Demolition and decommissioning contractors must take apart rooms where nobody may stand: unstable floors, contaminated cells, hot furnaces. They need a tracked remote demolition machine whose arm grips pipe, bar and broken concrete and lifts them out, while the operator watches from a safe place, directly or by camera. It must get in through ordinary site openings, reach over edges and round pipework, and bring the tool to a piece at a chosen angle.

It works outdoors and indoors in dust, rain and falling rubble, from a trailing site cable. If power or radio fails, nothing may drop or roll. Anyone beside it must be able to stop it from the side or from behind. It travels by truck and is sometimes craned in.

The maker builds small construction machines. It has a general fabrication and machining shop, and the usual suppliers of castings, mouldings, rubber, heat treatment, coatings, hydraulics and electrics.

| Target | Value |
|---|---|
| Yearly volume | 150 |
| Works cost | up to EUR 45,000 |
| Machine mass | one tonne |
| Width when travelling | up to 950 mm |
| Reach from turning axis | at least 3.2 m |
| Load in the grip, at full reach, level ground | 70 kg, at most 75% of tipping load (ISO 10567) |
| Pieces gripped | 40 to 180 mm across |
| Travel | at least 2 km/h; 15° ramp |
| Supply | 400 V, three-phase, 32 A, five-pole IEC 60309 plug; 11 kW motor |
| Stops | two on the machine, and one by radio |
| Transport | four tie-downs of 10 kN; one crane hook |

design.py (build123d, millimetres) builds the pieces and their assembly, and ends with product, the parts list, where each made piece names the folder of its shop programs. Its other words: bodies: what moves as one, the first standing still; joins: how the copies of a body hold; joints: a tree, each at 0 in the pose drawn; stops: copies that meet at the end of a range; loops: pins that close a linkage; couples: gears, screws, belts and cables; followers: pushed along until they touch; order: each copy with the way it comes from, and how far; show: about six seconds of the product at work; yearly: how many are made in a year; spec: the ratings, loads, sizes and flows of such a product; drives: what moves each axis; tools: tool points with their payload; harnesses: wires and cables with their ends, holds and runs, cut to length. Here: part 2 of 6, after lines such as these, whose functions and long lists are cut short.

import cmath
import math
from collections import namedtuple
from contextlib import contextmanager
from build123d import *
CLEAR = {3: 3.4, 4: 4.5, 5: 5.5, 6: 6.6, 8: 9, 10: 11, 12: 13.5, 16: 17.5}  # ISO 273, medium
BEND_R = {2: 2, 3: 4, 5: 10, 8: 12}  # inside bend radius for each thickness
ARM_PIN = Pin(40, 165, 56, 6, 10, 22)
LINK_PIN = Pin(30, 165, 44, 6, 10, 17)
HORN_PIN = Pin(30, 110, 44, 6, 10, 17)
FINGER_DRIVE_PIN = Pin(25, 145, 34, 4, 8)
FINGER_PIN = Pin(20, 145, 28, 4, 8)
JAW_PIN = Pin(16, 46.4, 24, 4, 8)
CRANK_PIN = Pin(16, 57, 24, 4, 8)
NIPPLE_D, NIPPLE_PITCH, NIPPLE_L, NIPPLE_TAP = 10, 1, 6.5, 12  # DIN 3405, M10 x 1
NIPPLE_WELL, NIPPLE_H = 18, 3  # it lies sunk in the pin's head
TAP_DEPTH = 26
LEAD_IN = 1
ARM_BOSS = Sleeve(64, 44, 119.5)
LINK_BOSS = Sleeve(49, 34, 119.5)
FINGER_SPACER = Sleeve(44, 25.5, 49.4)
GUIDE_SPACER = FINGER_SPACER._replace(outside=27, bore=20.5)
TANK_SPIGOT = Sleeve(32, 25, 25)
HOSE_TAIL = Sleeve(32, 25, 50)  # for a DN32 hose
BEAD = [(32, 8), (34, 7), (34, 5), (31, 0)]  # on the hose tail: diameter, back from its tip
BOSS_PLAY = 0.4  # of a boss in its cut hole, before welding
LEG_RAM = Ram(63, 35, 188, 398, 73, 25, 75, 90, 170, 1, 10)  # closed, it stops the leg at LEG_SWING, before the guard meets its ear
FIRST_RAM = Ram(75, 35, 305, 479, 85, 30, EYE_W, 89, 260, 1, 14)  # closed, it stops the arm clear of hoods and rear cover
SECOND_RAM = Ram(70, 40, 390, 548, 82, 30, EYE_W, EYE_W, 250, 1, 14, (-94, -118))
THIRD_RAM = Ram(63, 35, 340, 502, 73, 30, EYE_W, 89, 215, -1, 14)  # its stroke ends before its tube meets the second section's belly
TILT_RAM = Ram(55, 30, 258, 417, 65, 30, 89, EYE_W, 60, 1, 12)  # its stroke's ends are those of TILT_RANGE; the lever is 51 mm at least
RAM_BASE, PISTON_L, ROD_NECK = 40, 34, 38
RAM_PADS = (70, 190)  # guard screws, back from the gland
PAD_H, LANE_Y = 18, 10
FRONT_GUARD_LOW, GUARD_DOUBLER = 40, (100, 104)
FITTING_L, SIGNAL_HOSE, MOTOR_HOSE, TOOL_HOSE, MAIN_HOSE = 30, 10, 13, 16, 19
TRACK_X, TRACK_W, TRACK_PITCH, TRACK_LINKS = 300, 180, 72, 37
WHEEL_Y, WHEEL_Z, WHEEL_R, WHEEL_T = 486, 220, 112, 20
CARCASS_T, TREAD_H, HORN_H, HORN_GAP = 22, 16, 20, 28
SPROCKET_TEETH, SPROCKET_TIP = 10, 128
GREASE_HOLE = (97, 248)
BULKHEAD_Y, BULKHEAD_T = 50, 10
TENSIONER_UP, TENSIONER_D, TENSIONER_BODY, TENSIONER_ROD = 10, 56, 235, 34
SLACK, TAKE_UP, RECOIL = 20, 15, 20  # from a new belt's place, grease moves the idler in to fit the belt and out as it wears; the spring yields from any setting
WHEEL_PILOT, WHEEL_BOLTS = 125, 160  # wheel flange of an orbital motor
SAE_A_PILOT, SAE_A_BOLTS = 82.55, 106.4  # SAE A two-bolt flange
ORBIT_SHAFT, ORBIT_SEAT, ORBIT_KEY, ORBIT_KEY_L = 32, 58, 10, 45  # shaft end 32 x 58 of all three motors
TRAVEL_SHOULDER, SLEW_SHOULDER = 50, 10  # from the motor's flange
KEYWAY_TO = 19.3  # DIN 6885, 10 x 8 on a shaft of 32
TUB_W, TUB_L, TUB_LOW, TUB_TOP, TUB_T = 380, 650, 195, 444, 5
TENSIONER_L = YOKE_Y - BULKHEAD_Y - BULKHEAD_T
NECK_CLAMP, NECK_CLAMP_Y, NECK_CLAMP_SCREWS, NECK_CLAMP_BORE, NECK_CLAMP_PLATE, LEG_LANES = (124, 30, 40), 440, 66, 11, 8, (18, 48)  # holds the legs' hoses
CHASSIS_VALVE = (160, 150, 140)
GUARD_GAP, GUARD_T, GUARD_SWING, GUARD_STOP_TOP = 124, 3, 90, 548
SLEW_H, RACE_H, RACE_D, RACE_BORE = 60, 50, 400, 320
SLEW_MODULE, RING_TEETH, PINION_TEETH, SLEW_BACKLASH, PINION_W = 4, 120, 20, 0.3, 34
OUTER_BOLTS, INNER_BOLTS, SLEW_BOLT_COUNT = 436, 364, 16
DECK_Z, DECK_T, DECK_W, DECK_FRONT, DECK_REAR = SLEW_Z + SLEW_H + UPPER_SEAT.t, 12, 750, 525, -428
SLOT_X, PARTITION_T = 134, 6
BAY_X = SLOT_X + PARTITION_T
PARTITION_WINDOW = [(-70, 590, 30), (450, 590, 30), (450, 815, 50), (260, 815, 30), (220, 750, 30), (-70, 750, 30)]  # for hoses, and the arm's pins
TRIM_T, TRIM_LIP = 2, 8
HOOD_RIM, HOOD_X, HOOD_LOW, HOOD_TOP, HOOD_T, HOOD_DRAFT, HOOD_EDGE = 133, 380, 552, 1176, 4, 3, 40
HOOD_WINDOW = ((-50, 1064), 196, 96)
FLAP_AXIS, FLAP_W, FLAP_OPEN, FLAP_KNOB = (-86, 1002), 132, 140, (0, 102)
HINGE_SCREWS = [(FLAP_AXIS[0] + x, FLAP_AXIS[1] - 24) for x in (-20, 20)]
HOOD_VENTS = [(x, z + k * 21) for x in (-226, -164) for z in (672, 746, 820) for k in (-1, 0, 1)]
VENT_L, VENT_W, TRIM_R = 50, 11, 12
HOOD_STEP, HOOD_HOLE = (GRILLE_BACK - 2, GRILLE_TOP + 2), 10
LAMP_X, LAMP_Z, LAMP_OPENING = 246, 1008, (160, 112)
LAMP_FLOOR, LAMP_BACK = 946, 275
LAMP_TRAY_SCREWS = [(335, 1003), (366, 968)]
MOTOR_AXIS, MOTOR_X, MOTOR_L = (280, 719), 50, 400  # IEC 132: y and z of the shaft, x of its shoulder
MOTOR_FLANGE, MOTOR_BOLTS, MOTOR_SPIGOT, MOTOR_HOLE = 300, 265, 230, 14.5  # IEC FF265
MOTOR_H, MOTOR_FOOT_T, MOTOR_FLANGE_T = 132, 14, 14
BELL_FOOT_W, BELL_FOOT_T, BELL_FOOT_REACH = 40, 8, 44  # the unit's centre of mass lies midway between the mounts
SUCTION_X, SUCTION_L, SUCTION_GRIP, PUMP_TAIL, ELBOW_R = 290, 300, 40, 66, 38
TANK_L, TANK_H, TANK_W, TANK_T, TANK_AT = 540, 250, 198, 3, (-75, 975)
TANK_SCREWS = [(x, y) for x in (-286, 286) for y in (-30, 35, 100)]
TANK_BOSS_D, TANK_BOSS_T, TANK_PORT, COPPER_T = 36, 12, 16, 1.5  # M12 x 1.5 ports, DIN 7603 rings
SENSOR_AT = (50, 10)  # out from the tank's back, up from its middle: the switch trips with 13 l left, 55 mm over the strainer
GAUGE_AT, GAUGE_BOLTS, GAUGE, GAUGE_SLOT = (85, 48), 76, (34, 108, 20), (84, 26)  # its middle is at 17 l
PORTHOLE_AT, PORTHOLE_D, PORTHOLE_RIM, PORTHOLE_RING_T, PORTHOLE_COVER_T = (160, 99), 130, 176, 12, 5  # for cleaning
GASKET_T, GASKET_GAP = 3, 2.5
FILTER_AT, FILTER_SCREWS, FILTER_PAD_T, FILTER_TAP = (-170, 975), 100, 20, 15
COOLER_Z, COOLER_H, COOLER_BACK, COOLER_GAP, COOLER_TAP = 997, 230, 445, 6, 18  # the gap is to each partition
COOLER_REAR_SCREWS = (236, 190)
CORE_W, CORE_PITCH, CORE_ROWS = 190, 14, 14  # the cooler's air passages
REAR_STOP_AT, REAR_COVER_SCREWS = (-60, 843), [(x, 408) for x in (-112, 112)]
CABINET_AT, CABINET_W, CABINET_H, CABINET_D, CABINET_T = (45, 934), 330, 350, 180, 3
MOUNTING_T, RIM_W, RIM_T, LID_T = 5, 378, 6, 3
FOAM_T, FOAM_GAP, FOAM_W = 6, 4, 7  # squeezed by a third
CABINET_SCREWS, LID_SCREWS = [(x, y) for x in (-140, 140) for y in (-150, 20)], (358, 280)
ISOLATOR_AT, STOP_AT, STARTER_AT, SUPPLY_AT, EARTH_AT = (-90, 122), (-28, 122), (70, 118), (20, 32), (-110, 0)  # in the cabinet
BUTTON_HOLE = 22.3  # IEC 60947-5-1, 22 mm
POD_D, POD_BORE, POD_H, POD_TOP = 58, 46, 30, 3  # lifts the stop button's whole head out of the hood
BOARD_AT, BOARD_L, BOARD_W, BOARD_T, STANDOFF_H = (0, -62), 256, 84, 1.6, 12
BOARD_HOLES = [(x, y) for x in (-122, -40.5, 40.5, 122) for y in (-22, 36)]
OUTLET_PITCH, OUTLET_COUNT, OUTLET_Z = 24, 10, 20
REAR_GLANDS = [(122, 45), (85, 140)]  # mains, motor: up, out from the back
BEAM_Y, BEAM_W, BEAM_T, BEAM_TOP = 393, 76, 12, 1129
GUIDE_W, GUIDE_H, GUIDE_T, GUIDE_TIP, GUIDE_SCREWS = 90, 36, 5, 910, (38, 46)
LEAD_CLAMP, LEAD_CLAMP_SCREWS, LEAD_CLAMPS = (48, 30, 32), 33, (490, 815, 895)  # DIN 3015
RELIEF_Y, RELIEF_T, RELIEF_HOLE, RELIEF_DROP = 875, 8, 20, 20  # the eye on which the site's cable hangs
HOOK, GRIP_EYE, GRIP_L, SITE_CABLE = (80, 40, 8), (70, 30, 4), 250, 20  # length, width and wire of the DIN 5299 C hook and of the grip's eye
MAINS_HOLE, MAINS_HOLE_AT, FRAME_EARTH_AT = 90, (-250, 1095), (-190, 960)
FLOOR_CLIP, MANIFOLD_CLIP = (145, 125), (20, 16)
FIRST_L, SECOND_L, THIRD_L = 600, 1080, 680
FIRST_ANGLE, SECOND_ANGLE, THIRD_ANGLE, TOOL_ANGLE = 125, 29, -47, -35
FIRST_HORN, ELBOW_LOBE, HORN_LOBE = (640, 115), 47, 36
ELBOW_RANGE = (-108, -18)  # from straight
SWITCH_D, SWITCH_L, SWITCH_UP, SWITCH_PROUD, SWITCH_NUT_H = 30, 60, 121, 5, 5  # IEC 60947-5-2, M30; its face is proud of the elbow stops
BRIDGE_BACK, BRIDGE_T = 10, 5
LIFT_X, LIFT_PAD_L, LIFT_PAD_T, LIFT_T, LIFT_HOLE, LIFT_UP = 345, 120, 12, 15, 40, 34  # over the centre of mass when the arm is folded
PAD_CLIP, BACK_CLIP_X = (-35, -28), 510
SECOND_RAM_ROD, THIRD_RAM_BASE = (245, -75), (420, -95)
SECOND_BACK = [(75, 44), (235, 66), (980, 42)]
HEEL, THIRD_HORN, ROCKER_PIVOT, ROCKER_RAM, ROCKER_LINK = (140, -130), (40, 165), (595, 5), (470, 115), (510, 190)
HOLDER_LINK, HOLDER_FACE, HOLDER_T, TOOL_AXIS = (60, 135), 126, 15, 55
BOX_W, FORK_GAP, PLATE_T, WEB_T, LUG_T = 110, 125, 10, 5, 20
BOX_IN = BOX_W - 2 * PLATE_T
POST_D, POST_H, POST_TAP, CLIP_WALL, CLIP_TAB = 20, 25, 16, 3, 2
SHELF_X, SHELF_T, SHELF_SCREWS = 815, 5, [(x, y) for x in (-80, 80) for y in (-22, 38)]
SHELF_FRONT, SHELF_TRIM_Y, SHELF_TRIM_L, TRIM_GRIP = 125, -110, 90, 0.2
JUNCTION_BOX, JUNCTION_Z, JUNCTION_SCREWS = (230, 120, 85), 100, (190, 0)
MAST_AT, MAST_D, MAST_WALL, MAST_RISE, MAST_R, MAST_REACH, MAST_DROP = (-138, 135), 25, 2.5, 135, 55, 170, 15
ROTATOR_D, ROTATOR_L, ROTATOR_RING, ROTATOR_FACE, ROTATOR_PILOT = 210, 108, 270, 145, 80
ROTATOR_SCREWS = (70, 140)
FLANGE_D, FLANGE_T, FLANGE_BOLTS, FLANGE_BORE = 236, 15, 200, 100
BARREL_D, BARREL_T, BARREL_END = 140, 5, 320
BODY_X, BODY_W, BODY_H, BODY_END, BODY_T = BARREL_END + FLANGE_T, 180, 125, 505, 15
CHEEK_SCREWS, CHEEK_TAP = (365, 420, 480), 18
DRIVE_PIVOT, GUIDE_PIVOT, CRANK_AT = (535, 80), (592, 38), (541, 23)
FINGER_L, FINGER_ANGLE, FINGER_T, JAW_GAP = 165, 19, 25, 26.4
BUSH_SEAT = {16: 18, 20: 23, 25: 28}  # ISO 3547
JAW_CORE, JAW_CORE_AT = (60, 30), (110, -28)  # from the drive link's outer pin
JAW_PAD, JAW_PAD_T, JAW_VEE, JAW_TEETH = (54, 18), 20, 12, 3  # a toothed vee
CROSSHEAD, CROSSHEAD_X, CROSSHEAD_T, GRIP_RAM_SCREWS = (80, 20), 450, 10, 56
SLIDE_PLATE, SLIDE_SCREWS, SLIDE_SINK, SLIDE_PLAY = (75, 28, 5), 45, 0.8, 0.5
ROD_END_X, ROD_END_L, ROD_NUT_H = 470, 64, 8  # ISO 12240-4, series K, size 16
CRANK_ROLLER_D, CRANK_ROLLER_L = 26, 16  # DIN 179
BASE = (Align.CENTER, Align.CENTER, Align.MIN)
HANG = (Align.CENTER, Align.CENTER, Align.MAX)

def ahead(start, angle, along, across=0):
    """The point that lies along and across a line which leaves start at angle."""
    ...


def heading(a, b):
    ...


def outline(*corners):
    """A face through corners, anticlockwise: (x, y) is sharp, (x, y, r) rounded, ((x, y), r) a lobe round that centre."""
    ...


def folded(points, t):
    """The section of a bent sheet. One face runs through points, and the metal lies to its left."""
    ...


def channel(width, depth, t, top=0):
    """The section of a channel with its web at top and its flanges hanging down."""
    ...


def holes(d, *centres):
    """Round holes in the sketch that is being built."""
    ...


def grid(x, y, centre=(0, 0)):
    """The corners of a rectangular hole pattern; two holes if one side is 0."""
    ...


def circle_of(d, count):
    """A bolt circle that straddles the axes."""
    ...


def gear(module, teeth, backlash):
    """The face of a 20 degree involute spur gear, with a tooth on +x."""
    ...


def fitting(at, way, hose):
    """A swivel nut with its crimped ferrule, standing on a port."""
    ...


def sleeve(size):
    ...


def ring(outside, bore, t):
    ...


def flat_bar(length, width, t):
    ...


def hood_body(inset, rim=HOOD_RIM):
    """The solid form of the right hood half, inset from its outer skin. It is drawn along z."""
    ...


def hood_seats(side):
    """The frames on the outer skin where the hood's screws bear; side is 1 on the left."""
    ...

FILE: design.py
def hood_openings(window):
    with BuildSketch() as openings:
        with Locations(HOOD_VENTS):
            SlotOverall(VENT_L, VENT_W)
        if window:
            with Locations(HOOD_WINDOW[0]):
                RectangleRounded(*HOOD_WINDOW[1:], TRIM_R)
        else:
            with Locations(ahead(TANK_AT, 0, *GAUGE_AT)):
                SlotOverall(*GAUGE_SLOT, rotation=90)  # the oil level is read through it
    return openings.sketch


def hood_half(window):
    openings = hood_openings(window)
    with BuildPart() as hood:
        add(hood_body(0))
        add(hood_body(HOOD_T), mode=Mode.SUBTRACT)
        with BuildSketch():  # the open underside, and the corner that the grille fills
            add(outline((-500, 400), (600, 400), (600, HOOD_STEP[1]), (*HOOD_STEP, 4), (HOOD_STEP[0], HOOD_LOW), (-500, HOOD_LOW)))
        extrude(amount=HOOD_X, mode=Mode.SUBTRACT)
        extrude(openings, amount=HOOD_X, mode=Mode.SUBTRACT)
        if window:
            with Locations(HINGE_SCREWS):
                Hole(CLEAR[4] / 2)
        with BuildSketch(Plane.YZ):
            with Locations((LAMP_Z, LAMP_X)):
                RectangleRounded(*LAMP_OPENING[::-1], TRIM_R)
        extrude(amount=600, mode=Mode.SUBTRACT)
        with Locations(hood_seats(-1)):
            Hole(HOOD_HOLE / 2, 2 * HOOD_T)  # wide, as the plastic grows more than the frame
    return hood.part


def make_right_hood():
    return hood_half(window=True)


def make_left_hood():
    with BuildPart() as hood:
        mirror(hood_half(window=False), about=Plane.XY)
    return hood.part


def make_panel_flap():
    """Shuts the window over the main switch, and leaves the stop button free; its hinge lies along x."""
    with BuildPart() as flap:
        with BuildSketch():
            with Locations((0, 62)):
                RectangleRounded(FLAP_W, 110, TRIM_R)
            holes(CLEAR[4], FLAP_KNOB, *grid(40, 0, (0, 24)))
        extrude(amount=2)
    return flap.part


def make_lamp_tray():
    """The recess behind the hood's lamp opening: floor, two cheeks and a back wall."""
    half, top, lip = LAMP_X - BAY_X, LAMP_Z + 58, 410
    with BuildPart() as tray:
        with BuildSketch(Plane.ZY):
            add(folded([(-half, top), (-half, LAMP_FLOOR), (half, LAMP_FLOOR), (half, top)], 2))
        extrude(amount=-lip)
        with BuildSketch():
            add(outline((LAMP_BACK + 6, LAMP_FLOOR - 1), (lip, LAMP_FLOOR - 1), (lip, LAMP_FLOOR + 8), (342, 1026), (298, top), (LAMP_BACK + 6, top)))
            holes(CLEAR[6], *LAMP_TRAY_SCREWS)
        extrude(amount=half, both=True, mode=Mode.INTERSECT)
        with BuildSketch():
            add(folded([(LAMP_BACK, top), (LAMP_BACK, LAMP_FLOOR), (LAMP_BACK + 6, LAMP_FLOOR)], 2))
        extrude(amount=half - 6, both=True)
        with BuildSketch(Plane.YZ.offset(LAMP_BACK)):
            with Locations(grid(0, 140, (LAMP_Z, 0))):
                Circle(CLEAR[6] / 2)
            with Locations((LAMP_Z - 22, 0)):
                Circle(14)  # the lamp's lead
        extrude(amount=2, mode=Mode.SUBTRACT)
    return tray.part


def make_rear_cover():
    back = -COOLER_BACK - 3
    with BuildPart() as cover:
        with BuildSketch():
            add(folded([(-240, HOOD_TOP - 4), (back, HOOD_TOP - 4), (back, DECK_Z - 3), (DECK_REAR + 40, DECK_Z - 3)], 3))
        extrude(amount=HOOD_RIM - 2, both=True)
        with BuildSketch(Plane.ZY.offset(COOLER_BACK)):
            with Locations(grid(*COOLER_REAR_SCREWS, (0, COOLER_Z))):
                Circle(CLEAR[8] / 2)
            with Locations((0, COOLER_Z)):
                with GridLocations(CORE_W / 2 + 5, CORE_PITCH, 2, CORE_ROWS):
                    RectangleRounded(CORE_W / 2, CORE_PITCH - 4, 2)  # one behind each passage of the core
            with Locations((0, MOTOR_AXIS[1])):
                with GridLocations(100, 18, 2, 10):
                    SlotOverall(90, 10)
            with Locations((-REAR_STOP_AT[0], REAR_STOP_AT[1])):
                Circle(BUTTON_HOLE / 2)
        extrude(amount=3, mode=Mode.SUBTRACT)
        with Locations([Pos(-y, DECK_Z, x) * Rot(90, 0, 0) for x, y in REAR_COVER_SCREWS]):
            Hole(CLEAR[8] / 2, 4)
        with Locations((BEAM_W / 2 + 4 - BEAM_Y, BEAM_TOP - 3)):
            Box(120, 60, GUIDE_W + 6, align=(Align.MAX, Align.MIN, Align.CENTER), mode=Mode.SUBTRACT)  # the cable guide passes clear
    return cover.part


def make_guide_beam():
    """Ties the two partitions together, and carries the cable guide"""
    with BuildPart() as beam:
        with BuildSketch():
            Rectangle(2 * SLOT_X, BEAM_W)
            holes(10, *grid(*GUIDE_SCREWS))
        extrude(amount=BEAM_T)
    return beam.part


def make_cable_guide():
    """Carries the mains lead over the folded legs, and lets it hang outside them"""
    root, half = BEAM_Y - BEAM_W / 2, GUIDE_W / 2
    with BuildPart() as guide:
        with BuildSketch(Plane.XZ.offset(-GUIDE_TIP)):
            add(folded([(-half, GUIDE_H), (-half, 0), (half, 0), (half, GUIDE_H)], GUIDE_T))
        extrude(amount=GUIDE_TIP - root)
        with Locations(grid(*GUIDE_SCREWS, (0, BEAM_Y))):
            Hole(CLEAR[10] / 2)
        with Locations([screw for y in LEAD_CLAMPS for screw in grid(LEAD_CLAMP_SCREWS, 0, (0, y))]):
            Hole(3)
    return guide.part


def make_relief_eye():
    """Takes the pull of the site's cable into the guide, so that plug and coupler hang slack"""
    with BuildPart() as eye:
        with BuildSketch():
            add(outline(((0, 0), RELIEF_HOLE), (30, RELIEF_DROP), (-30, RELIEF_DROP)))
            holes(RELIEF_HOLE, (0, 0))
        extrude(amount=RELIEF_T / 2, both=True)
    return eye.part


def make_bell_foot():
    """Stands on a rubber mount, under a lower bolt of the motor's flange; x runs along the shaft."""
    bolt, length = MOTOR_H + circle_of(MOTOR_BOLTS, 4)[2][1], BELL_FOOT_REACH + 22
    with BuildPart() as foot:
        with BuildSketch(Plane.XZ):
            add(folded([(0, bolt + 16), (0, 0), (length, 0)], BELL_FOOT_T))
        extrude(amount=BELL_FOOT_W / 2, both=True)
        fillet(foot.edges().filter_by(Axis.X).group_by(Axis.Z)[-1] + foot.edges().filter_by(Axis.Z).group_by(Axis.X)[-1], 18)
        with Locations(Pos(0, 0, bolt) * Rot(0, 90, 0)):
            Hole(CLEAR[12] / 2)
        with Locations((BELL_FOOT_REACH, 0)):
            Hole(CLEAR[10] / 2)
    return foot.part


SUCTION_Z = TANK_AT[1] - TANK_H / 2 - ELBOW_R
SUCTION_Y = MOTOR_AXIS[0] - PUMP_TAIL + SUCTION_GRIP - SUCTION_L  # the hose's front end
TAIL_Y = SUCTION_Y + SUCTION_GRIP - HOSE_TAIL.length
OUTLET_ON_TANK = (ELBOW_R - TAIL_Y - TANK_AT[0], SUCTION_X - BAY_X - 5)
FILLER_ON_TANK, LEAK_ON_TANK, DRAIN_ON_TANK = (-60, 110), (35, 95), (235, 165)
PORTHOLE_SCREWS = circle_of((PORTHOLE_D + PORTHOLE_RIM) / 2, 6)


def make_tank_shell():
    """Top, outer side and bottom of the oil tank; it stands on the tank's back at z = 0."""
    with BuildPart() as shell:
        with BuildSketch(Plane.YZ):
            add(folded([(-TANK_H / 2, 0), (-TANK_H / 2, -TANK_W), (TANK_H / 2, -TANK_W), (TANK_H / 2, 0)], TANK_T))
        extrude(amount=TANK_L / 2, both=True)
        for (x, out), d, way in ((OUTLET_ON_TANK, 28, 1), (LEAK_ON_TANK, TANK_PORT, 1), (DRAIN_ON_TANK, TANK_PORT, 1),
                                 (FILLER_ON_TANK, TANK_SPIGOT.outside + BOSS_PLAY, -1), (PORTHOLE_AT, PORTHOLE_D - 8, -1)):
            with BuildSketch(Plane.XZ):
                with Locations((x, -out)):
                    Circle(d / 2)
            extrude(amount=way * TANK_H, mode=Mode.SUBTRACT)
        with Locations(grid(0, GAUGE_BOLTS, GAUGE_AT)):
            Hole(CLEAR[12] / 2)
    return shell.part


def make_tank_rear():
    half, deep = TANK_H / 2 - TANK_T, TANK_W - TANK_T
    with BuildPart() as end:
        with BuildSketch():
            add(outline((0, -half), (deep, -half, BEND_R[TANK_T]), (deep, half, BEND_R[TANK_T]), (0, half)))
        extrude(amount=6)
    return end.part


def make_tank_front():
    with BuildPart() as front:
        add(make_tank_rear())
        with Locations(SENSOR_AT):
            Hole(TANK_PORT / 2)
    return front.part


def porthole_disc(t, screw, bore=0):
    with BuildPart() as disc:
        with BuildSketch():
            Circle(PORTHOLE_RIM / 2)
            holes(screw, *PORTHOLE_SCREWS)
            if bore:
                holes(bore, (0, 0))
        extrude(amount=t)
    return disc.part


def make_tank_cover_ring():
    """Seal-welded on the tank's top, which shuts its tapped holes"""
    return porthole_disc(PORTHOLE_RING_T, 6, PORTHOLE_D)


def make_tank_gasket():
    return porthole_disc(GASKET_T, CLEAR[6], PORTHOLE_D)


def make_tank_cover():
    return porthole_disc(PORTHOLE_COVER_T, CLEAR[6])


def make_tank_boss():
    return ring(TANK_BOSS_D, 12, TANK_BOSS_T)


def make_filter_pad():
    """Seal-welded inside the tank's back, so that the filter's screws end in blind holes."""
    with BuildPart() as pad:
        add(ring(FILTER_SCREWS + 24, FILTER_SCREWS - 24, FILTER_PAD_T))
        with Locations([(*screw, FILTER_PAD_T) for screw in grid(0, FILTER_SCREWS)]):
            Hole(4, FILTER_TAP)
    return pad.part


def make_tank_back():
    centre = (FILTER_AT[0] - TANK_AT[0], FILTER_AT[1] - TANK_AT[1])
    with BuildPart() as back:
        with BuildSketch():
            RectangleRounded(TANK_L + 62, TANK_H + 14, 15)
            holes(CLEAR[6], *TANK_SCREWS)
            holes(71, centre)
            holes(CLEAR[8], *grid(0, FILTER_SCREWS, centre))
        extrude(amount=5)
    return back.part


def make_tank_spigot():
    return sleeve(TANK_SPIGOT)


def make_hose_tail():
    radius, bore, length = HOSE_TAIL.outside / 2, HOSE_TAIL.bore / 2, HOSE_TAIL.length
    with BuildPart() as tail:
        with BuildSketch(Plane.XZ):
            Polygon((bore, 0), (radius, 0), *[(d / 2, length - back) for d, back in BEAD], (bore, length), align=None)
        revolve(axis=Axis.Z)
    return tail.part


def make_cabinet_body():
    half = CABINET_W / 2
    with BuildPart() as body:
        with BuildSketch(Plane.XZ):
            add(folded([(-half, CABINET_D), (-half, 0), (half, 0), (half, CABINET_D)], CABINET_T))
        extrude(amount=CABINET_H / 2, both=True)
        with BuildSketch():
            with Locations(CABINET_SCREWS):
                Circle(CLEAR[6] / 2)
            with Locations([ahead(BOARD_AT, 0, *hole) for hole in BOARD_HOLES]):
                Circle(2.1)  # self-clinching M3 standoffs
        extrude(amount=CABINET_D, mode=Mode.SUBTRACT)
        with BuildSketch(Plane.YZ.offset(-half)):
            with Locations(REAR_GLANDS):
                Circle(12.7)  # M25 glands
        extrude(amount=CABINET_T, mode=Mode.SUBTRACT)
    return body.part


OUTLETS = [(k - (OUTLET_COUNT - 1) / 2) * OUTLET_PITCH for k in range(OUTLET_COUNT)]


def cabinet_end(t):
    half, r = CABINET_W / 2 - CABINET_T, BEND_R[CABINET_T]
    with BuildPart() as roof:
        with BuildSketch():
            add(outline((-half, CABINET_T, r), (half, CABINET_T, r), (half, CABINET_D), (-half, CABINET_D)))
        extrude(amount=t)
    return roof.part


def make_cabinet_roof():
    return cabinet_end(CABINET_T)


def make_cabinet_floor():
    with BuildPart() as floor:
        add(cabinet_end(5))
        with Locations([(x, OUTLET_Z) for x in OUTLETS]):
            Hole(6)  # M12 x 1.5 glands
        with Locations(FLOOR_CLIP):
            Hole(3)
    return floor.part


def make_mounting_plate():
    with BuildPart() as plate:
        with BuildSketch():
            add(outline((-45, -8, 5), (125, -8, 5), (125, 168, 5), (-125, 168, 5), (-125, 72, 5), (-45, 72, 5)))
            holes(4, *grid(0, 76, ISOLATOR_AT), *grid(0, 76, STARTER_AT), *grid(0, 60, SUPPLY_AT))
        extrude(amount=MOUNTING_T)
    return plate.part


CABINET_MOUTH = (CABINET_W - 2 * CABINET_T, CABINET_H - 2 * FOAM_W)


def make_cabinet_rim():
    with BuildPart() as rim:
        with BuildSketch():
            RectangleRounded(RIM_W, CABINET_H, 8)
            RectangleRounded(*CABINET_MOUTH, 4, mode=Mode.SUBTRACT)
            holes(6, *grid(*LID_SCREWS))
        extrude(amount=RIM_T)
    return rim.part


def make_lid_gasket():
    """Runs inside the lid's screws."""
    with BuildPart() as gasket:
        with BuildSketch():
            RectangleRounded(CABINET_MOUTH[0] + 2 * FOAM_W, CABINET_H, 4 + FOAM_W)
            RectangleRounded(*CABINET_MOUTH, 4, mode=Mode.SUBTRACT)
        extrude(amount=FOAM_T)
    return gasket.part


def make_switch_gasket():
    return ring(47 + 2 * FOAM_W, 47, FOAM_T)


def make_lid_spacer():
    return ring(16, CLEAR[6], FOAM_GAP)


def make_cabinet_lid():
    with BuildPart() as lid:
        with BuildSketch():
            RectangleRounded(RIM_W, CABINET_H, 8)
            holes(CLEAR[6], *grid(*LID_SCREWS))
            holes(POD_BORE, STOP_AT)
            holes(47, ISOLATOR_AT)
        extrude(amount=LID_T)
    return lid.part


def make_button_pod():
    with BuildPart() as pod:
        Cylinder(POD_D / 2, POD_H, align=BASE)
        chamfer(pod.edges().filter_by(GeomType.CIRCLE), LEAD_IN)
        Cylinder(POD_BORE / 2, POD_H - POD_TOP, align=BASE, mode=Mode.SUBTRACT)
        Hole(BUTTON_HOLE / 2)
    return pod.part


def make_control_board():
    with BuildPart() as board:
        with BuildSketch():
            Rectangle(BOARD_L, BOARD_W)
            holes(3.2, *BOARD_HOLES)
        extrude(amount=BOARD_T)
    return board.part


# ---------------------------------------------------------------- arm (x along the section)

FIRST_WEBS = [((28, -20), (FIRST_L, -37)), ((14, 28.8), (586, 28.8))]
SECOND_BELLY = [(81, 44), (105, -34), (925, -34), (968, 40)]
THIRD_WEBS = [((44, -28), (558, -28)), ((44, 24), (558, 24))]
LINK_L = math.dist(ROCKER_LINK, ahead((THIRD_L, 0), TOOL_ANGLE - THIRD_ANGLE, *HOLDER_LINK))


def make_first_side():
    with BuildPart() as side:
        with BuildSketch():
            add(outline(((0, 0), 46), (130, -32, 300), (400, -48, 600), ((FIRST_L, 0), ELBOW_LOBE), (FIRST_HORN, HORN_LOBE), (440, 52, 250)))
            holes(ARM_BOSS.outside + BOSS_PLAY, (0, 0), (FIRST_L, 0))
            holes(HORN_PIN.d, FIRST_HORN)
        extrude(amount=PLATE_T)
    return side.part


def make_first_web():
    """Runs from boss to boss, so that the box is closed against the twist of slewing"""
    return flat_bar(FIRST_WEBS[1][1][0] - FIRST_WEBS[1][0][0], BOX_IN, WEB_T)


def make_arm_web():
    return flat_bar(THIRD_WEBS[0][1][0] - THIRD_WEBS[0][0][0], BOX_IN, WEB_T)


def make_second_side():
    with BuildPart() as side:
        with BuildSketch():
            add(outline(((0, 0), 52), (SECOND_RAM_ROD, 44), (THIRD_RAM_BASE, 42), (590, -58, 250), ((SECOND_L, 0), 52), (235, 82, 500)))
            holes(ARM_PIN.d, (0, 0), (SECOND_L, 0))
            holes(LINK_PIN.d, SECOND_RAM_ROD, THIRD_RAM_BASE)
        extrude(amount=PLATE_T)
    return side.part


def on_back(x):
    """A frame on the second section's back."""
    return Pos(*SECOND_BACK[1]) * Rot(0, 0, heading(*SECOND_BACK[1:])) * Pos(x - SECOND_BACK[1][0], WEB_T) * Rot(-90, 0, 0)


BACK_CLIP = on_back(BACK_CLIP_X) * Pos(0, PAD_CLIP[1])
STOP_FACING = heading((FIRST_L, 0), FIRST_HORN) - math.degrees(math.acos((ELBOW_LOBE - HORN_LOBE) / math.dist((FIRST_L, 0), FIRST_HORN))) - ELBOW_RANGE[1]


def make_second_back():
    with BuildPart() as back:
        with BuildSketch():
            add(folded(SECOND_BACK, WEB_T))
        extrude(amount=FORK_GAP / 2, both=True)
        with Locations(BACK_CLIP):
            Hole(3)
    return back.part


def make_elbow_stop():
    """Stands on the second section's back, and meets the edge of the first section's horn flat at the end of the range"""
    slope = heading(*SECOND_BACK[:2])
    heel, toe, tail = (ahead(SECOND_BACK[0], slope, along, WEB_T + up) for along, up in ((0, 0), (150, 0), (150, 8)))
    crown, high, low = (ahead((0, 0), STOP_FACING, ELBOW_LOBE + back, up) for back, up in ((25, 122), (0, 122), (0, 62)))
    with BuildPart() as stop:
        with BuildSketch():
            add(outline(heel, toe, tail, (*crown, 30), (*high, 4), low))
        extrude(amount=LUG_T)
    return stop.part


def make_switch_bridge():
    """Lies between the elbow stops, and carries the switch that sees the first cylinder's eye come"""
    half = FORK_GAP / 2 - LUG_T
    with BuildPart() as bridge:
        with BuildSketch():
            add(outline((-half, -45), (half, -45), (half, 26, 24), (-half, 26, 24)))
            holes(SWITCH_D + 0.5, (0, 0))
        extrude(amount=BRIDGE_T)
    return bridge.part


def make_lifting_pad():
    """Spans the back, and leads the eye's pull into both side plates"""
    with BuildPart() as pad:
        with BuildSketch():
            Rectangle(LIFT_PAD_L, FORK_GAP)
            holes(6, PAD_CLIP)
        extrude(amount=LIFT_PAD_T)
    return pad.part


def make_lifting_eye():
    half = LIFT_PAD_L / 2 - 8
    with BuildPart() as eye:
        with BuildSketch():
            add(outline((-half, 0), (half, 0), ((0, LIFT_UP), LIFT_HOLE)))
            holes(LIFT_HOLE, (0, LIFT_UP))
        extrude(amount=LIFT_T / 2, both=True)
    return eye.part


def make_second_belly():
    """Its ends are bent up to the back, and close the box behind both forks"""
    with BuildPart() as belly:
        with BuildSketch():
            add(folded(SECOND_BELLY, WEB_T))
        extrude(amount=FORK_GAP / 2, both=True)
    return belly.part


def make_arm_collar():
    return ring(80, ARM_PIN.d, LUG_T - PLATE_T)


def make_link_collar():
    return ring(60, LINK_PIN.d, LUG_T - PLATE_T)


def make_third_side():
    with BuildPart() as side:
        with BuildSketch():
            add(outline(((0, 0), 47), (HEEL, 36), (275, -44, 140), ((THIRD_L, 0), 43), (150, 44, 110), (THIRD_HORN, 32)))
            holes(ARM_BOSS.outside + BOSS_PLAY, (0, 0), (THIRD_L, 0))
            holes(LINK_BOSS.outside + BOSS_PLAY, ROCKER_PIVOT)
            holes(HORN_PIN.d, HEEL, THIRD_HORN)
        extrude(amount=PLATE_T)
    return side.part


def make_rocker():
    with BuildPart() as rocker:
        with BuildSketch():
            add(outline((ROCKER_PIVOT, 30), (532, 68, 70), (ROCKER_LINK, 30), (ROCKER_RAM, 31), (475, 20, 100)))
            holes(LINK_PIN.d, ROCKER_PIVOT, ROCKER_RAM, ROCKER_LINK)
        extrude(amount=LUG_T)
    return rocker.part


def make_tilt_link():
    with BuildPart() as link:
        with BuildSketch():
            add(outline(((0, 0), 35), (LINK_L / 2, -20, 200), ((LINK_L, 0), 35), (LINK_L / 2, 20, 200)))
            holes(LINK_BOSS.outside + BOSS_PLAY, (0, 0), (LINK_L, 0))
        extrude(amount=PLATE_T)
    return link.part


def ram_guard(ram, width, skirt):
    """A channel screwed to the two pads of a cylinder; skirt is its side view, with the web up."""
    top = ram.tube / 2 + PAD_H + GUARD_T
    with BuildPart() as guard:
        with BuildSketch(Plane.ZY):
            add(channel(width, 150, GUARD_T, top))
        extrude(amount=ram.closed + 100, both=True)
        with BuildSketch():
            add(outline((skirt[0][0], top + 1), *skirt, (skirt[-1][0], top + 1)))
        extrude(amount=width, both=True, mode=Mode.INTERSECT)
        with BuildSketch(Plane.XZ):
            with Locations([(ram.closed - ROD_NECK - back, 0) for back in RAM_PADS]):
                Circle(CLEAR[8] / 2)
        extrude(amount=-top, mode=Mode.SUBTRACT)
    return guard.part


def make_front_cylinder_guard():
    return ram_guard(SECOND_RAM, 120, [(FRONT_GUARD_LOW, 25, 10), (90, -12, 20), (470, -12, 20), (500, 25, 10)])


def make_guard_doubler():
    """Laps over the front guard's lower end, where rubble strikes it."""
    return flat_bar(*GUARD_DOUBLER, GUARD_T)


def make_lower_cylinder_guard():
    return ram_guard(THIRD_RAM, 104, [(255, 28, 5), (290, 0, 15), (410, 0, 15), (440, 28, 5)])


def make_tilt_cylinder_guard():
    return ram_guard(TILT_RAM, 146, [(-55, 15, 10), (-20, -42, 20), (290, -42, 20), (335, 15, 10)])


def make_camera_shelf():
    with BuildPart() as shelf:
        with BuildSketch():
            add(outline((-165, -165, 20), (SHELF_FRONT, -165, 10), (SHELF_FRONT, 52, 10), (-125, 52, 10), (-165, -100, 20)))
            holes(CLEAR[6], *SHELF_SCREWS)
            holes(CLEAR[6], *grid(*JUNCTION_SCREWS, (0, -JUNCTION_Z)))
            holes(24, (-45, -MAST_AT[1]))  # the camera's plug
            holes(MAST_D + BOSS_PLAY, (MAST_AT[0], -MAST_AT[1]))
        extrude(amount=SHELF_T)
    return shelf.part


def make_camera_mast():
    top = MAST_RISE + MAST_R
    with BuildPart() as mast:
        with BuildLine(Plane.XZ) as path:
            FilletPolyline((0, 0), (0, top), (MAST_REACH, top), (MAST_REACH, MAST_RISE - MAST_DROP), radius=MAST_R)
        with BuildSketch():
            Circle(MAST_D / 2)
            Circle(MAST_D / 2 - MAST_WALL, mode=Mode.SUBTRACT)
        sweep(path=path.line)
    return mast.part


# ---------------------------------------------------------------- tool holder and gripper

HOOP_W, HOOP_H, HOOP_D, HOOP_R = 190, 80, 14, 30


def make_holder_cheek():
    face = HOLDER_FACE - HOLDER_T
    with BuildPart() as cheek:
        with BuildSketch():
            add(outline(((0, 0), 41), (face, -42), (face, 170), (HOLDER_LINK, 32)))
            holes(ARM_PIN.d, (0, 0))
            holes(LINK_PIN.d, HOLDER_LINK)
        extrude(amount=LUG_T)
    return cheek.part


def make_holder_plate():
    with BuildPart() as plate:
        with BuildSketch():
            add(outline((-112, -115, 30), (112, -115, 30), (112, 128, 12), (-112, 128, 12)))
            holes(ROTATOR_PILOT + 0.3, (0, 0))
            holes(CLEAR[16], *grid(*ROTATOR_SCREWS))
        extrude(amount=HOLDER_T)
    return plate.part


def make_valve_hoop():
    with BuildPart() as hoop:
        with BuildLine(Plane.XZ) as path:
            FilletPolyline((0, 0), (0, HOOP_H), (HOOP_W, HOOP_H), (HOOP_W, 0), radius=HOOP_R)
        with BuildSketch():
            Circle(HOOP_D / 2)
        sweep(path=path.line)
    return hoop.part


def make_gripper_flange():
    with BuildPart() as flange:
        with BuildSketch():
            Circle(FLANGE_D / 2)
            holes(FLANGE_BORE + 0.3, (0, 0))
            holes(CLEAR[10], *circle_of(FLANGE_BOLTS, 8))
        extrude(amount=FLANGE_T)
    return flange.part


def make_gripper_barrel():
    return ring(BARREL_D, BARREL_D - 2 * BARREL_T, BARREL_END - ROTATOR_FACE - FLANGE_T)


def make_gripper_bulkhead():
    with BuildPart() as bulkhead:
        with BuildSketch():
            RectangleRounded(BODY_W + 4, BARREL_D + 10, 14)
            holes(50, (0, 0))  # the rod end passes
        extrude(amount=FLANGE_T)
    return bulkhead.part


def make_gripper_wall():
    with BuildPart() as wall:
        with BuildSketch():
            add(outline((BODY_X, -BODY_H / 2), (BODY_END, -BODY_H / 2), (BODY_END, BODY_H / 2), (BODY_X, BODY_H / 2)))
        extrude(amount=BODY_T)
        with Locations([Pos(x, side * BODY_H / 2, BODY_T / 2) * Rot(-90 * side, 0, 0) for x in CHEEK_SCREWS for side in (-1, 1)]):
            Hole(4, CHEEK_TAP)
    return wall.part

def make_gripper_cheek():
    with BuildPart() as cheek:
        with BuildSketch():
            add(outline((BODY_X, 0), (616, 0), (616, 80, 20), (560, 116, 30), (490, BODY_W / 2, 60), (BODY_X, BODY_W / 2, 5)))
            holes(FINGER_DRIVE_PIN.d, DRIVE_PIVOT)
            holes(FINGER_PIN.d, GUIDE_PIVOT)
            holes(CLEAR[8], *[(x, (BODY_W - BODY_T) / 2) for x in CHEEK_SCREWS])
            mirror(about=Plane.XZ)
        extrude(amount=PLATE_T)
    return cheek.part


def make_cheek_rib():
    with BuildPart() as rib:
        with BuildSketch():
            add(outline((BODY_X + 12, 0), (565, 0), (565, 5), (500, 16, 40), (BODY_X + 12, 16, 6)))
        extrude(amount=PLATE_T)
    return rib.part


FINGER_END = ahead((0, 0), FINGER_ANGLE, FINGER_L)
CRANK = (CRANK_AT[0] - DRIVE_PIVOT[0], CRANK_AT[1] - DRIVE_PIVOT[1])
JAW_INNER_PIN = (GUIDE_PIVOT[0] - DRIVE_PIVOT[0], GUIDE_PIVOT[1] - DRIVE_PIVOT[1])


def make_drive_link():
    crank = ahead((0, 0), -FINGER_ANGLE, *CRANK)
    with BuildPart() as link:
        with BuildSketch():
            add(outline(((0, 0), 24), (crank, 15), (22, -15, 10), (140, -11, 100), ((FINGER_L, 0), 16)))
            holes(BUSH_SEAT[FINGER_DRIVE_PIN.d], (0, 0))
            holes(BUSH_SEAT[JAW_PIN.d], (FINGER_L, 0))
            holes(CRANK_PIN.d, crank)
        extrude(amount=FINGER_T / 2, both=True)
    return link.part


def make_guide_link():
    with BuildPart() as link:
        with BuildSketch():
            add(outline(((0, 0), 17), (40, -10, 60), (145, -10, 60), ((FINGER_L, 0), 15), (145, 10, 60), (40, 10, 60)))
            holes(BUSH_SEAT[FINGER_PIN.d], (0, 0))
            holes(BUSH_SEAT[JAW_PIN.d], (FINGER_L, 0))
        extrude(amount=FINGER_T / 2, both=True)
    return link.part


def make_jaw_side():
    tip, face = JAW_CORE_AT[0] + JAW_CORE[0] / 2, JAW_CORE_AT[1] - JAW_CORE[1] / 2
    with BuildPart() as side:
        with BuildSketch():
            add(outline(((0, 0), 20), (JAW_INNER_PIN, 17), (80, face, 4), (tip, face), (tip, face + JAW_CORE[1] + 4, 8), (92, 6, 40), (45, 2, 30)))
            holes(JAW_PIN.d, (0, 0), JAW_INNER_PIN)
        extrude(amount=PLATE_T)
    return side.part


def make_jaw_core():
    with BuildPart() as core:
        Box(*JAW_CORE, JAW_GAP)
    return core.part


def make_jaw_pad():
    """A toothed vee, which keeps a bar from swinging between the jaws."""
    half, high = JAW_PAD[0] / 2, JAW_PAD[1]
    pitch, fall = (half - 3) / JAW_TEETH, JAW_VEE / JAW_TEETH
    teeth = [(half - k * pitch - back, high - k * fall - down) for k in range(JAW_TEETH) for back, down in ((0, 0), (1.5, 0), (pitch - 2, fall + 1.5))]
    with BuildPart() as pad:
        with BuildSketch():
            add(outline((-half, 0), (half, 0), *teeth, *[(-x, y) for x, y in teeth[::-1]]))
        extrude(amount=JAW_PAD_T)
    return pad.part


def make_crosshead_block():
    """One of the crosshead's two sides; its slide plate lies on the +y face."""
    with BuildPart() as block:
        Box(*CROSSHEAD, JAW_GAP)
        with Locations([Pos(*at) * Rot(90, 0, 0) for at in grid(SLIDE_SCREWS, 0)]):
            Hole(3)
    return block.part


def make_crosshead_plate():
    half = [(CRANK_AT[0] + 25, 53, 20), (CROSSHEAD_X + 46, 53, 10), (CROSSHEAD_X + 34, 62, 10), (CROSSHEAD_X - 34, 62, 5), (CROSSHEAD_X - 34, 44, 5), (ROD_END_X - 26, 20, 15)]
    with BuildPart() as plate:
        with BuildSketch():
            add(outline(*half, *[(x, -y, r) for x, y, r in half[::-1]]))
            holes(JAW_PIN.d, (ROD_END_X, 0))
            with Locations(grid(0, 2 * CRANK_AT[1] + 3, (CRANK_AT[0], 0))):
                SlotOverall(CRANK_ROLLER_D + 6, CRANK_ROLLER_D + 0.4, rotation=90, mode=Mode.SUBTRACT)
        extrude(amount=CROSSHEAD_T)
    return plate.part


def make_finger_spacer():
    return sleeve(FINGER_SPACER)


def make_guide_spacer():
    return sleeve(GUIDE_SPACER)


# ---------------------------------------------------------------- bought: standard parts

HEX_HEAD = {6: (10, 4), 8: (13, 5.3), 10: (16, 6.4), 12: (18, 7.5), 16: (24, 10)}  # across flats, height
CAP_HEAD = {3: (5.5, 2.5), 4: (7, 3), 6: (10, 5), 8: (13, 6), 10: (16, 8), 12: (18, 10)}  # diameter, key
BUTTON_HEAD = {4: (7.6, 2.2, 2.5), 5: (9.5, 2.75, 3), 6: (10.5, 3.3, 4), 8: (14, 4.4, 5)}  # diameter, height, key


def make_screw(standard, d, length):
    with BuildPart() as screw:
        Cylinder(d / 2, length, align=HANG)
        top, key = 0, d / 2
        if standard == "ISO4017":
            with BuildSketch():
                RegularPolygon(HEX_HEAD[d][0] / 2, 6, major_radius=False)
            extrude(amount=HEX_HEAD[d][1])
            key = 0
        elif standard == "ISO4762":
            top, key = d, CAP_HEAD[d][1]
            Cylinder(CAP_HEAD[d][0] / 2, top, align=BASE)
        elif standard == "ISO7380":
            head, top, key = BUTTON_HEAD[d]
            Cylinder(head / 2, top, align=BASE)
            fillet(screw.edges().group_by(Axis.Z)[-1], 0.8 * top)
        elif standard == "ISO10642":
            key = BUTTON_HEAD[d][2]
            Cone(d / 2, 1.12 * d, 0.62 * d, align=HANG)
        if key:
            with BuildSketch(Plane.XY.offset(top)):
                RegularPolygon(key / 2, 6, major_radius=False)
            extrude(amount=-0.4 * d, mode=Mode.SUBTRACT)
    return screw.part


def make_nut(d, flats, height):
    with BuildPart() as nut:
        with BuildSketch():
            RegularPolygon(flats / 2, 6, major_radius=False)
            Circle(d / 2, mode=Mode.SUBTRACT)
        extrude(amount=height)
    return nut.part


def make_flanged_bush(bore, outside, length, flange):
    wall = (outside - bore) / 2
    with BuildPart() as bush:
        Cylinder(outside / 2, length - wall, align=HANG)
        Cylinder(flange / 2, wall, align=BASE)
        Hole(bore / 2)
    return bush.part


def make_plain_bush(bore, length):
    with BuildPart() as bush:
        Cylinder(BUSH_SEAT[bore] / 2, length)
        Hole(bore / 2)
    return bush.part


def make_grease_nipple():
    with BuildPart() as nipple:
        Cylinder(NIPPLE_D / 2, NIPPLE_L, align=HANG)
        with BuildSketch():
            RegularPolygon(5.5, 6, major_radius=False)
        extrude(amount=NIPPLE_H)
        with Locations((0, 0, NIPPLE_H)):
            Cone(1, 3.5, 2, align=HANG, mode=Mode.SUBTRACT)
    return nipple.part


def make_slide_plate():
    with BuildPart() as plate:
        Box(*SLIDE_PLATE, align=BASE)
        with Locations([(*screw, SLIDE_PLATE[2]) for screw in grid(SLIDE_SCREWS, 0)]):
            CounterSinkHole(CLEAR[6] / 2, 1.12 * 6 + SLIDE_SINK, counter_sink_angle=90)
    return plate.part


def make_rod_end():
    """The eye's axis is z, and the shank points to -x."""
    with BuildPart() as eye:
        Cylinder(21, 15)
        Cylinder(11, 21)
        with BuildSketch(Plane.YZ.offset(-ROD_END_L)):
            Circle(11)
        extrude(amount=ROD_END_L - 17)
        Hole(JAW_PIN.d / 2)
        with Locations(Plane.ZY.offset(ROD_END_L)):
            Hole(8, 28)
    return eye.part


def make_flap_knob():
    with BuildPart() as knob:
        with Locations((0, 0, 10)):
            Cylinder(10.5, 8, align=BASE)
        fillet(knob.edges().filter_by(GeomType.CIRCLE), 3)
        Cylinder(5, 10, align=BASE)
        Hole(2, 8)
    return knob.part


def make_lead_clamp():
    """Both halves, closed; the lead runs along y."""
    with BuildPart() as clamp:
        Box(*LEAD_CLAMP, align=BASE)
        fillet(clamp.edges().filter_by(Axis.Z), 5)
        with Locations(Pos(0, 0, LEAD_CLAMP[2] / 2) * Rot(90, 0, 0)):
            Hole(7.5)
        with Locations(grid(LEAD_CLAMP_SCREWS, 0)):
            Hole(CLEAR[6] / 2)
    return clamp.part


def wire_link(length, width, wire):
    """A long link that hangs along -y; the middle of its wire passes through the origin."""
    with BuildPart() as link:
        with BuildSketch(mode=Mode.PRIVATE) as path:
            with Locations((0, (wire - length) / 2)):
                SlotOverall(length - wire, width - wire, rotation=90)
        with BuildSketch(path.wire() ^ 0):
            Circle(wire / 2)
        sweep(path=path.wire())
    return link.part


def make_cable_grip():
    """A woven stocking, laced round the site's cable a metre behind its coupler."""
    length, _, wire = GRIP_EYE
    with BuildPart() as grip:
        add(wire_link(*GRIP_EYE))
        with BuildSketch(Plane.XZ.offset(length - 2 * wire)):
            Circle(wire + 1)  # ferrule
        extrude(amount=40)
        with BuildSketch(Plane.XZ.offset(length + 20)):
            with Locations((0, SITE_CABLE / 2 + wire + 1.5)):
                Circle(SITE_CABLE / 2 + 1.5)
                Circle(SITE_CABLE / 2, mode=Mode.SUBTRACT)
        extrude(amount=GRIP_L)
    return grip.part


def make_leg_hose_clamp():
    """Both halves, closed; the hoses run along y."""
    with BuildPart() as clamp:
        Box(*NECK_CLAMP, align=BASE)
        with Locations([Pos(x, 0, NECK_CLAMP[2] / 2) * Rot(90, 0, 0) for lane in LEG_LANES for x in (-lane, lane)]):
            Hole(NECK_CLAMP_BORE / 2)
        with Locations(grid(NECK_CLAMP_SCREWS, 0)):
            Hole(3)
            Hole(CLEAR[6] / 2, NECK_CLAMP[2] - NECK_CLAMP_PLATE)
    return clamp.part


def make_suction_elbow():
    """One mouth lies at the origin and looks along +y, the other looks up."""
    with BuildPart() as elbow:
        with BuildSketch(Plane.XZ):
            Circle(33.7 / 2)
            Circle(33.7 / 2 - 3.2, mode=Mode.SUBTRACT)
        revolve(axis=Axis((0, 0, ELBOW_R), (-1, 0, 0)), revolution_arc=90)
    return elbow.part


def make_mains_grommet():
    with BuildPart() as grommet:
        Cylinder(MAINS_HOLE / 2, PARTITION_T)
        with Locations((0, 0, PARTITION_T / 2 + 1), (0, 0, -PARTITION_T / 2 - 1)):
            Cylinder(MAINS_HOLE / 2 + 2, 2)
        Hole(MAINS_HOLE / 2 - 5)
    return grommet.part


def make_edge_trim():
    """Lines a partition's window"""
    with BuildPart() as trim:
        for grown, width, mode in ((TRIM_LIP, PARTITION_T + 2 * TRIM_T, Mode.ADD), (TRIM_LIP, PARTITION_T, Mode.SUBTRACT), (0, PARTITION_T, Mode.ADD), (-TRIM_T, PARTITION_T + 2 * TRIM_T, Mode.SUBTRACT)):
            with BuildSketch():
                add(outline(*PARTITION_WINDOW))
                if grown:
                    offset(amount=grown)
            extrude(amount=width / 2, both=True, mode=mode)
    return trim.part


def make_shelf_trim():
    """Grips the camera shelf's front edge, where the tilt cylinder's hoses bear on it"""
    with BuildPart() as trim:
        with BuildSketch(Plane.XZ):
            with Locations(((TRIM_T - TRIM_LIP) / 2, 0)):
                RectangleRounded(TRIM_LIP + TRIM_T, SHELF_T + 2 * TRIM_T, TRIM_T)
            Rectangle(TRIM_LIP, SHELF_T - TRIM_GRIP, align=(Align.MAX, Align.CENTER), mode=Mode.SUBTRACT)
        extrude(amount=SHELF_TRIM_L / 2, both=True)
    return trim.part


def make_earth_stud():
    with BuildPart() as stud:
        Cylinder(3, 18, align=BASE)
        Cylinder(7, 4, align=BASE)
    return stud.part


def make_gland(thread, flats, cable):
    with BuildPart() as gland:
        Cylinder(thread / 2, 9, align=HANG)
        Cylinder(flats / 2 - 0.5, 22, align=BASE)
        fillet(gland.edges().group_by(Axis.Z)[-1], 3)
        with BuildSketch():
            RegularPolygon(flats / 2, 6, major_radius=False)
        extrude(amount=5)
        Hole(cable / 2)
    return gland.part


def clip_axis(bundle):
    """Where the bundle lies, seen from the clip's screw; it runs along x."""
    return 0, -bundle / 2 - 10, bundle / 2 + CLIP_WALL


def make_clip(bundle):
    _, y, z = clip_axis(bundle)
    with BuildPart() as clip:
        with BuildSketch(Plane.YZ):
            with Locations((y, z)):
                Circle(z)
            with Locations((y, 0)):
                Rectangle(8 - y, CLIP_TAB, align=(Align.MIN, Align.MIN))
            holes(bundle, (y, z))
        extrude(amount=8, both=True)
        Hole(3.2)
    return clip.part


# ---------------------------------------------------------------- bought: cylinders and motors


def ram_pipe(ram):
    """y and z of the pipe that runs along the tube to the rod side."""
    return ahead((0, 0), 60 - 90 * ram.side, ram.tube / 2 + ram.hose / 2 + 5)


def ram_ports(ram):
    y, z = ram_pipe(ram)
    return [((ram.port_x, LANE_Y if ram.lanes else y, lane), (-1, 0, 0)) for lane in ram.lanes or (z, -z)]


def ram_barrel(ram, pads=0):
    """The base pin lies along z, the rod points along x. The port block holds the load-holding valve."""
    eye, front = ram.pin - 3, ram.closed - ROD_NECK
    y, z = ram_pipe(ram)
    near, far = abs(z) + 10, min(ram.lanes or (z, -z)) - 10
    with BuildPart() as barrel:
        with BuildSketch(Plane.YZ.offset(eye - 2)):
            Circle(ram.tube / 2)
        extrude(amount=front - eye + 2)
        chamfer(barrel.edges().filter_by(GeomType.CIRCLE), 4)
        Cylinder(eye, ram.base_w)
        Box(eye + 2, 1.4 * eye, ram.tube / 2, align=(Align.MIN, Align.CENTER, Align.CENTER))
        with Locations((ram.port_x + 16, y - 5 * ram.side, (near + far) / 2)):
            Box(32, 30, near - far)
        if ram.lanes:
            with Locations((ram.port_x + 16, LANE_Y - 15, far)):
                Box(32, y - LANE_Y + 15, max(ram.lanes) + 10 - far, align=(Align.CENTER, Align.MIN, Align.MIN))
        with Locations((front - 35, y - 7 * ram.side, z)):
            Box(18, 28, 14)
        with BuildSketch(Plane.YZ.offset(ram.port_x + 16)):
            with Locations((y, z)):
                Circle(5)
        extrude(amount=front - ram.port_x - 50)
        add([fitting(*port, ram.hose) for port in ram_ports(ram)])
        for back in RAM_PADS if pads else ():
            with Locations(Pos(front - back, pads * (ram.tube / 2 + PAD_H), 0) * Rot(-90 * pads, 0, 0)):
                Cylinder(10, PAD_H + 3, align=HANG)
                Cylinder(4, 14, align=HANG, mode=Mode.SUBTRACT)
        for d, length in ((ram.bore, ram.stroke + PISTON_L), (ram.rod + 0.1, front)):
            with BuildSketch(Plane.YZ.offset(RAM_BASE)):
                Circle(d / 2)
            extrude(amount=length, mode=Mode.SUBTRACT)
        Hole(ram.pin / 2 + 0.03)
    return barrel.part


def ram_rod(ram):
    """Piston, rod and eye, drawn closed."""
    with BuildPart() as rod:
        for d, length in ((ram.bore - 0.1, PISTON_L), (ram.rod, ram.closed - RAM_BASE)):
            with BuildSketch(Plane.YZ.offset(RAM_BASE)):
                Circle(d / 2)
            extrude(amount=length)
        with Locations((ram.closed, 0, 0)):
            Cylinder(ram.pin - 3, ram.rod_w)
            Hole(ram.pin / 2 + 0.03)
    return rod.part


def make_leg_cylinder():
    return ram_barrel(LEG_RAM)


def make_leg_cylinder_rod():
    return ram_rod(LEG_RAM)


def make_first_cylinder():
    return ram_barrel(FIRST_RAM)


def make_first_cylinder_rod():
    return ram_rod(FIRST_RAM)


def make_second_cylinder():
    return ram_barrel(SECOND_RAM, pads=-1)


def make_second_cylinder_rod():
    return ram_rod(SECOND_RAM)


def make_third_cylinder():
    return ram_barrel(THIRD_RAM, pads=-1)


def make_third_cylinder_rod():
    return ram_rod(THIRD_RAM)


def make_tilt_cylinder():
    return ram_barrel(TILT_RAM, pads=1)


def make_tilt_cylinder_rod():
    return ram_rod(TILT_RAM)


ORBIT_FLANGE_T = 13
TRAVEL_MOTOR_PORTS, SLEW_MOTOR_PORTS = ([((x, 0, z), (1, 0, 0)) for z in (-100, -138)] for x in (78, 66))


def orbital_motor(housing, ports):
    """Gives a housing, whose flange lies at z = 0, its bore and its valve block. A shuttle in the block lifts the brake while either port is under pressure."""
    with BuildPart() as motor:
        add(housing)
        with Locations((ports[0][0][0], 0, -119)):
            Box(30, 44, 72, align=(Align.MAX, Align.CENTER, Align.CENTER))
        add([fitting(*port, MOTOR_HOSE) for port in ports])
        Cylinder(20.05, 160, mode=Mode.SUBTRACT)
        with Locations((0, 0, -40)):
            Cylinder(28.05, 12.1, mode=Mode.SUBTRACT)
    return motor.part


def make_travel_motor():
    with BuildPart() as housing:
        with BuildSketch():
            RectangleRounded(104, 104, 30)
        extrude(amount=-160)
        Cylinder(64, 70, align=HANG)  # brake
        with BuildSketch():
            RectangleRounded(140, 140, 14)
            holes(CLEAR[12], *circle_of(WHEEL_BOLTS, 4))
        extrude(amount=-ORBIT_FLANGE_T)
        Cylinder(WHEEL_PILOT / 2, 8, align=BASE)
        Cylinder(48, TRAVEL_SHOULDER - 3, align=BASE)  # the outer bearing lies next to the sprocket
    return orbital_motor(housing.part, TRAVEL_MOTOR_PORTS)


def make_slew_motor():
    with BuildPart() as housing:
        with BuildSketch():
            RectangleRounded(82, 82, 24)
        extrude(amount=-165)
        with Locations((0, 0, -165)):
            Cylinder(45, 55, align=HANG)  # brake
        with BuildSketch():
            add(outline(((0, -SAE_A_BOLTS / 2), 13), ((1, 0), 47), ((0, SAE_A_BOLTS / 2), 13), ((-1, 0), 47)))
            holes(CLEAR[12], *grid(0, SAE_A_BOLTS))
        extrude(amount=-ORBIT_FLANGE_T)
        Cylinder(SAE_A_PILOT / 2, 7, align=BASE)
    return orbital_motor(housing.part, SLEW_MOTOR_PORTS)


def orbital_shaft(shoulder):
    with BuildPart() as shaft:
        with Locations((0, 0, -40)):
            Cylinder(28, 12)
        with Locations((0, 0, shoulder)):
            Cylinder(20, shoulder + 78, align=HANG)
            Cylinder(ORBIT_SHAFT / 2 - 0.01, ORBIT_SEAT, align=BASE)
        with Locations((0, 0, shoulder + ORBIT_SEAT / 2)):
            Box(KEYWAY_TO - 0.3, ORBIT_KEY - 0.04, ORBIT_KEY_L, align=(Align.MIN, Align.CENTER, Align.CENTER))
        with Locations((0, 0, shoulder + ORBIT_SEAT)):
            Hole(5, TAP_DEPTH)
    return shaft.part


def make_travel_motor_shaft():
    return orbital_shaft(TRAVEL_SHOULDER)


def make_slew_motor_shaft():
    return orbital_shaft(SLEW_SHOULDER)


def track_stations(shift):
    """A frame on the belt's inner face at each pitch, from the sprocket's front; y points outward."""
    radius = TRACK_PITCH * SPROCKET_TEETH / (2 * math.pi)
    quarter, straight, stations = math.pi * radius / 2, 2 * WHEEL_Y, []
    for k in range(TRACK_LINKS):
        half, s = divmod((k + shift) * TRACK_PITCH, TRACK_LINKS * TRACK_PITCH / 2)
        run = min(max(s - quarter, 0), straight)
        stations.append(Rot(0, 0, 180 * half) * Pos(run - WHEEL_Y, 0) * Rot(0, 0, 90 - math.degrees((s - run) / radius)) * Pos(0, WHEEL_R))
    return stations


def make_rubber_track():
    outer, tread = WHEEL_R + CARCASS_T, CARCASS_T + TREAD_H
    with BuildPart() as track:
        with BuildSketch():
            SlotCenterToCenter(2 * WHEEL_Y, 2 * outer)
            SlotCenterToCenter(2 * WHEEL_Y, 2 * WHEEL_R, mode=Mode.SUBTRACT)
            with Locations(track_stations(0.5)):
                Polygon((-26, CARCASS_T - 5), (26, CARCASS_T - 5), (18, tread), (-18, tread), align=None)
        extrude(amount=TRACK_W / 2, both=True)
        for side in (-1, 1):
            with BuildSketch(Plane.XY.offset(side * HORN_GAP / 2)):
                with Locations(track_stations(0.5)):
                    Polygon((-6, -HORN_H), (6, -HORN_H), (14, 2), (-14, 2), align=None)  # guide horns
            extrude(amount=side * 14)
        with BuildSketch():
            with Locations(track_stations(0)):
                Polygon((-19, -4), (19, -4), (13, CARCASS_T + 3), (-13, CARCASS_T + 3), align=None)  # windows for the teeth
        extrude(amount=WHEEL_T / 2 + 2, both=True, mode=Mode.SUBTRACT)
    return track.part


TENSIONER_COLLAR, IDLER_RANGE = TENSIONER_BODY - TAKE_UP - 15, (-SLACK - RECOIL, TAKE_UP)


def make_track_tensioner():
    """Grease sets its length; the spring inside yields when a stone gets between belt and wheel."""
    with BuildPart() as tensioner:
        with BuildSketch(Plane.YZ):
            Circle(TENSIONER_D / 2)
        extrude(amount=TENSIONER_BODY)
        with Locations((GREASE_HOLE[0] - BULKHEAD_Y - BULKHEAD_T, 14, 0)):
            Cylinder(8, 80)  # grease valve and bleeder
            Cylinder(3, 104)
        for d, start, length in ((TENSIONER_ROD, TENSIONER_BODY, 100 + SLACK + RECOIL), (TENSIONER_ROD + 10, TENSIONER_COLLAR + TAKE_UP, 10 + TAKE_UP + SLACK + RECOIL)):
            with BuildSketch(Plane.YZ.offset(start)):
                Circle(d / 2 + 0.05)
            extrude(amount=-length, mode=Mode.SUBTRACT)
        with Locations(Plane.ZY):
            Hole(6, 20)
    return tensioner.part


def make_track_tensioner_rod():
    with BuildPart() as rod:
        for d, start, length in ((TENSIONER_ROD, TENSIONER_L, TENSIONER_L - TENSIONER_BODY + 95), (TENSIONER_ROD + 10, TENSIONER_COLLAR, 10)):
            with BuildSketch(Plane.YZ.offset(start)):
                Circle(d / 2)
            extrude(amount=-length)
        with Locations(Plane.YZ.offset(TENSIONER_L)):
            Hole(6, TAP_DEPTH)
    return rod.part


def make_slew_outer_race():
    with BuildPart() as race:
        with BuildSketch():
            add(gear(SLEW_MODULE, RING_TEETH, SLEW_BACKLASH).rotate(Axis.Z, 180 / RING_TEETH))
            holes(RACE_D, (0, 0))
        extrude(amount=RACE_H)
        with Locations([(*bolt, RACE_H) for bolt in circle_of(OUTER_BOLTS, SLEW_BOLT_COUNT)]):
            CounterBoreHole(CLEAR[12] / 2, 10, 13)
        with Locations((0, 0, SLEW_H / 2)):
            Torus(RACE_D / 2 - 0.5, 8.05, mode=Mode.SUBTRACT)
    return race.part


def make_slew_inner_race():
    with BuildPart() as race:
        with Locations((0, 0, SLEW_H)):
            Cylinder(RACE_D / 2 - 1, RACE_H, align=HANG)
        with Locations((0, 0, SLEW_H / 2)):
            Torus(RACE_D / 2 - 0.5, 8)  # the row of balls
        Hole(RACE_BORE / 2)
        with Locations([(*bolt, SLEW_H) for bolt in circle_of(INNER_BOLTS, SLEW_BOLT_COUNT)]):
            Hole(6, TAP_DEPTH)
    return race.part


# ---------------------------------------------------------------- bought: power unit and valves

LEG_PORTS = {(side, end): [((side * x, end * CHASSIS_VALVE[1] / 2, 125), (0, end, 0)) for x in LEG_LANES] for side in (-1, 1) for end in (-1, 1)}
TRAVEL_PORTS = {side: [((side * x, -CHASSIS_VALVE[1] / 2, 35), (0, -1, 0)) for x in (64, 32)] for side in (-1, 1)}
CHASSIS_SOCKET = ((110, 0, 125), (0, 0, 1))
UNION_LOWER_LEAD = ((54, 0, 90), (1, 0, 0))
UNION_Z, UNION_TOP, MANIFOLD = TUB_LOW + CHASSIS_VALVE[2], 610, 90
MANIFOLD_PORTS = {
    "left P": ((45, -20, 25), (1, 0, 0)), "left T": ((45, -20, 65), (1, 0, 0)), "right P": ((-45, -20, 25), (-1, 0, 0)), "right T": ((-45, -20, 65), (-1, 0, 0)),
    "pump": ((45, 22, 65), (1, 0, 0)), "cooler": ((-30, 30, 84), (-0.55, 0.3, 0.78)),
}
MANIFOLD_SIGNALS = {"left": ((45, 22, 25), (1, 0, 0)), "right": ((-45, 22, 25), (-1, 0, 0)), "pump": ((25, 45, 25), (0, 1, 0))}
UNION_UPPER_LEAD = ((-49, 22, 65), (-1, 0, 0))
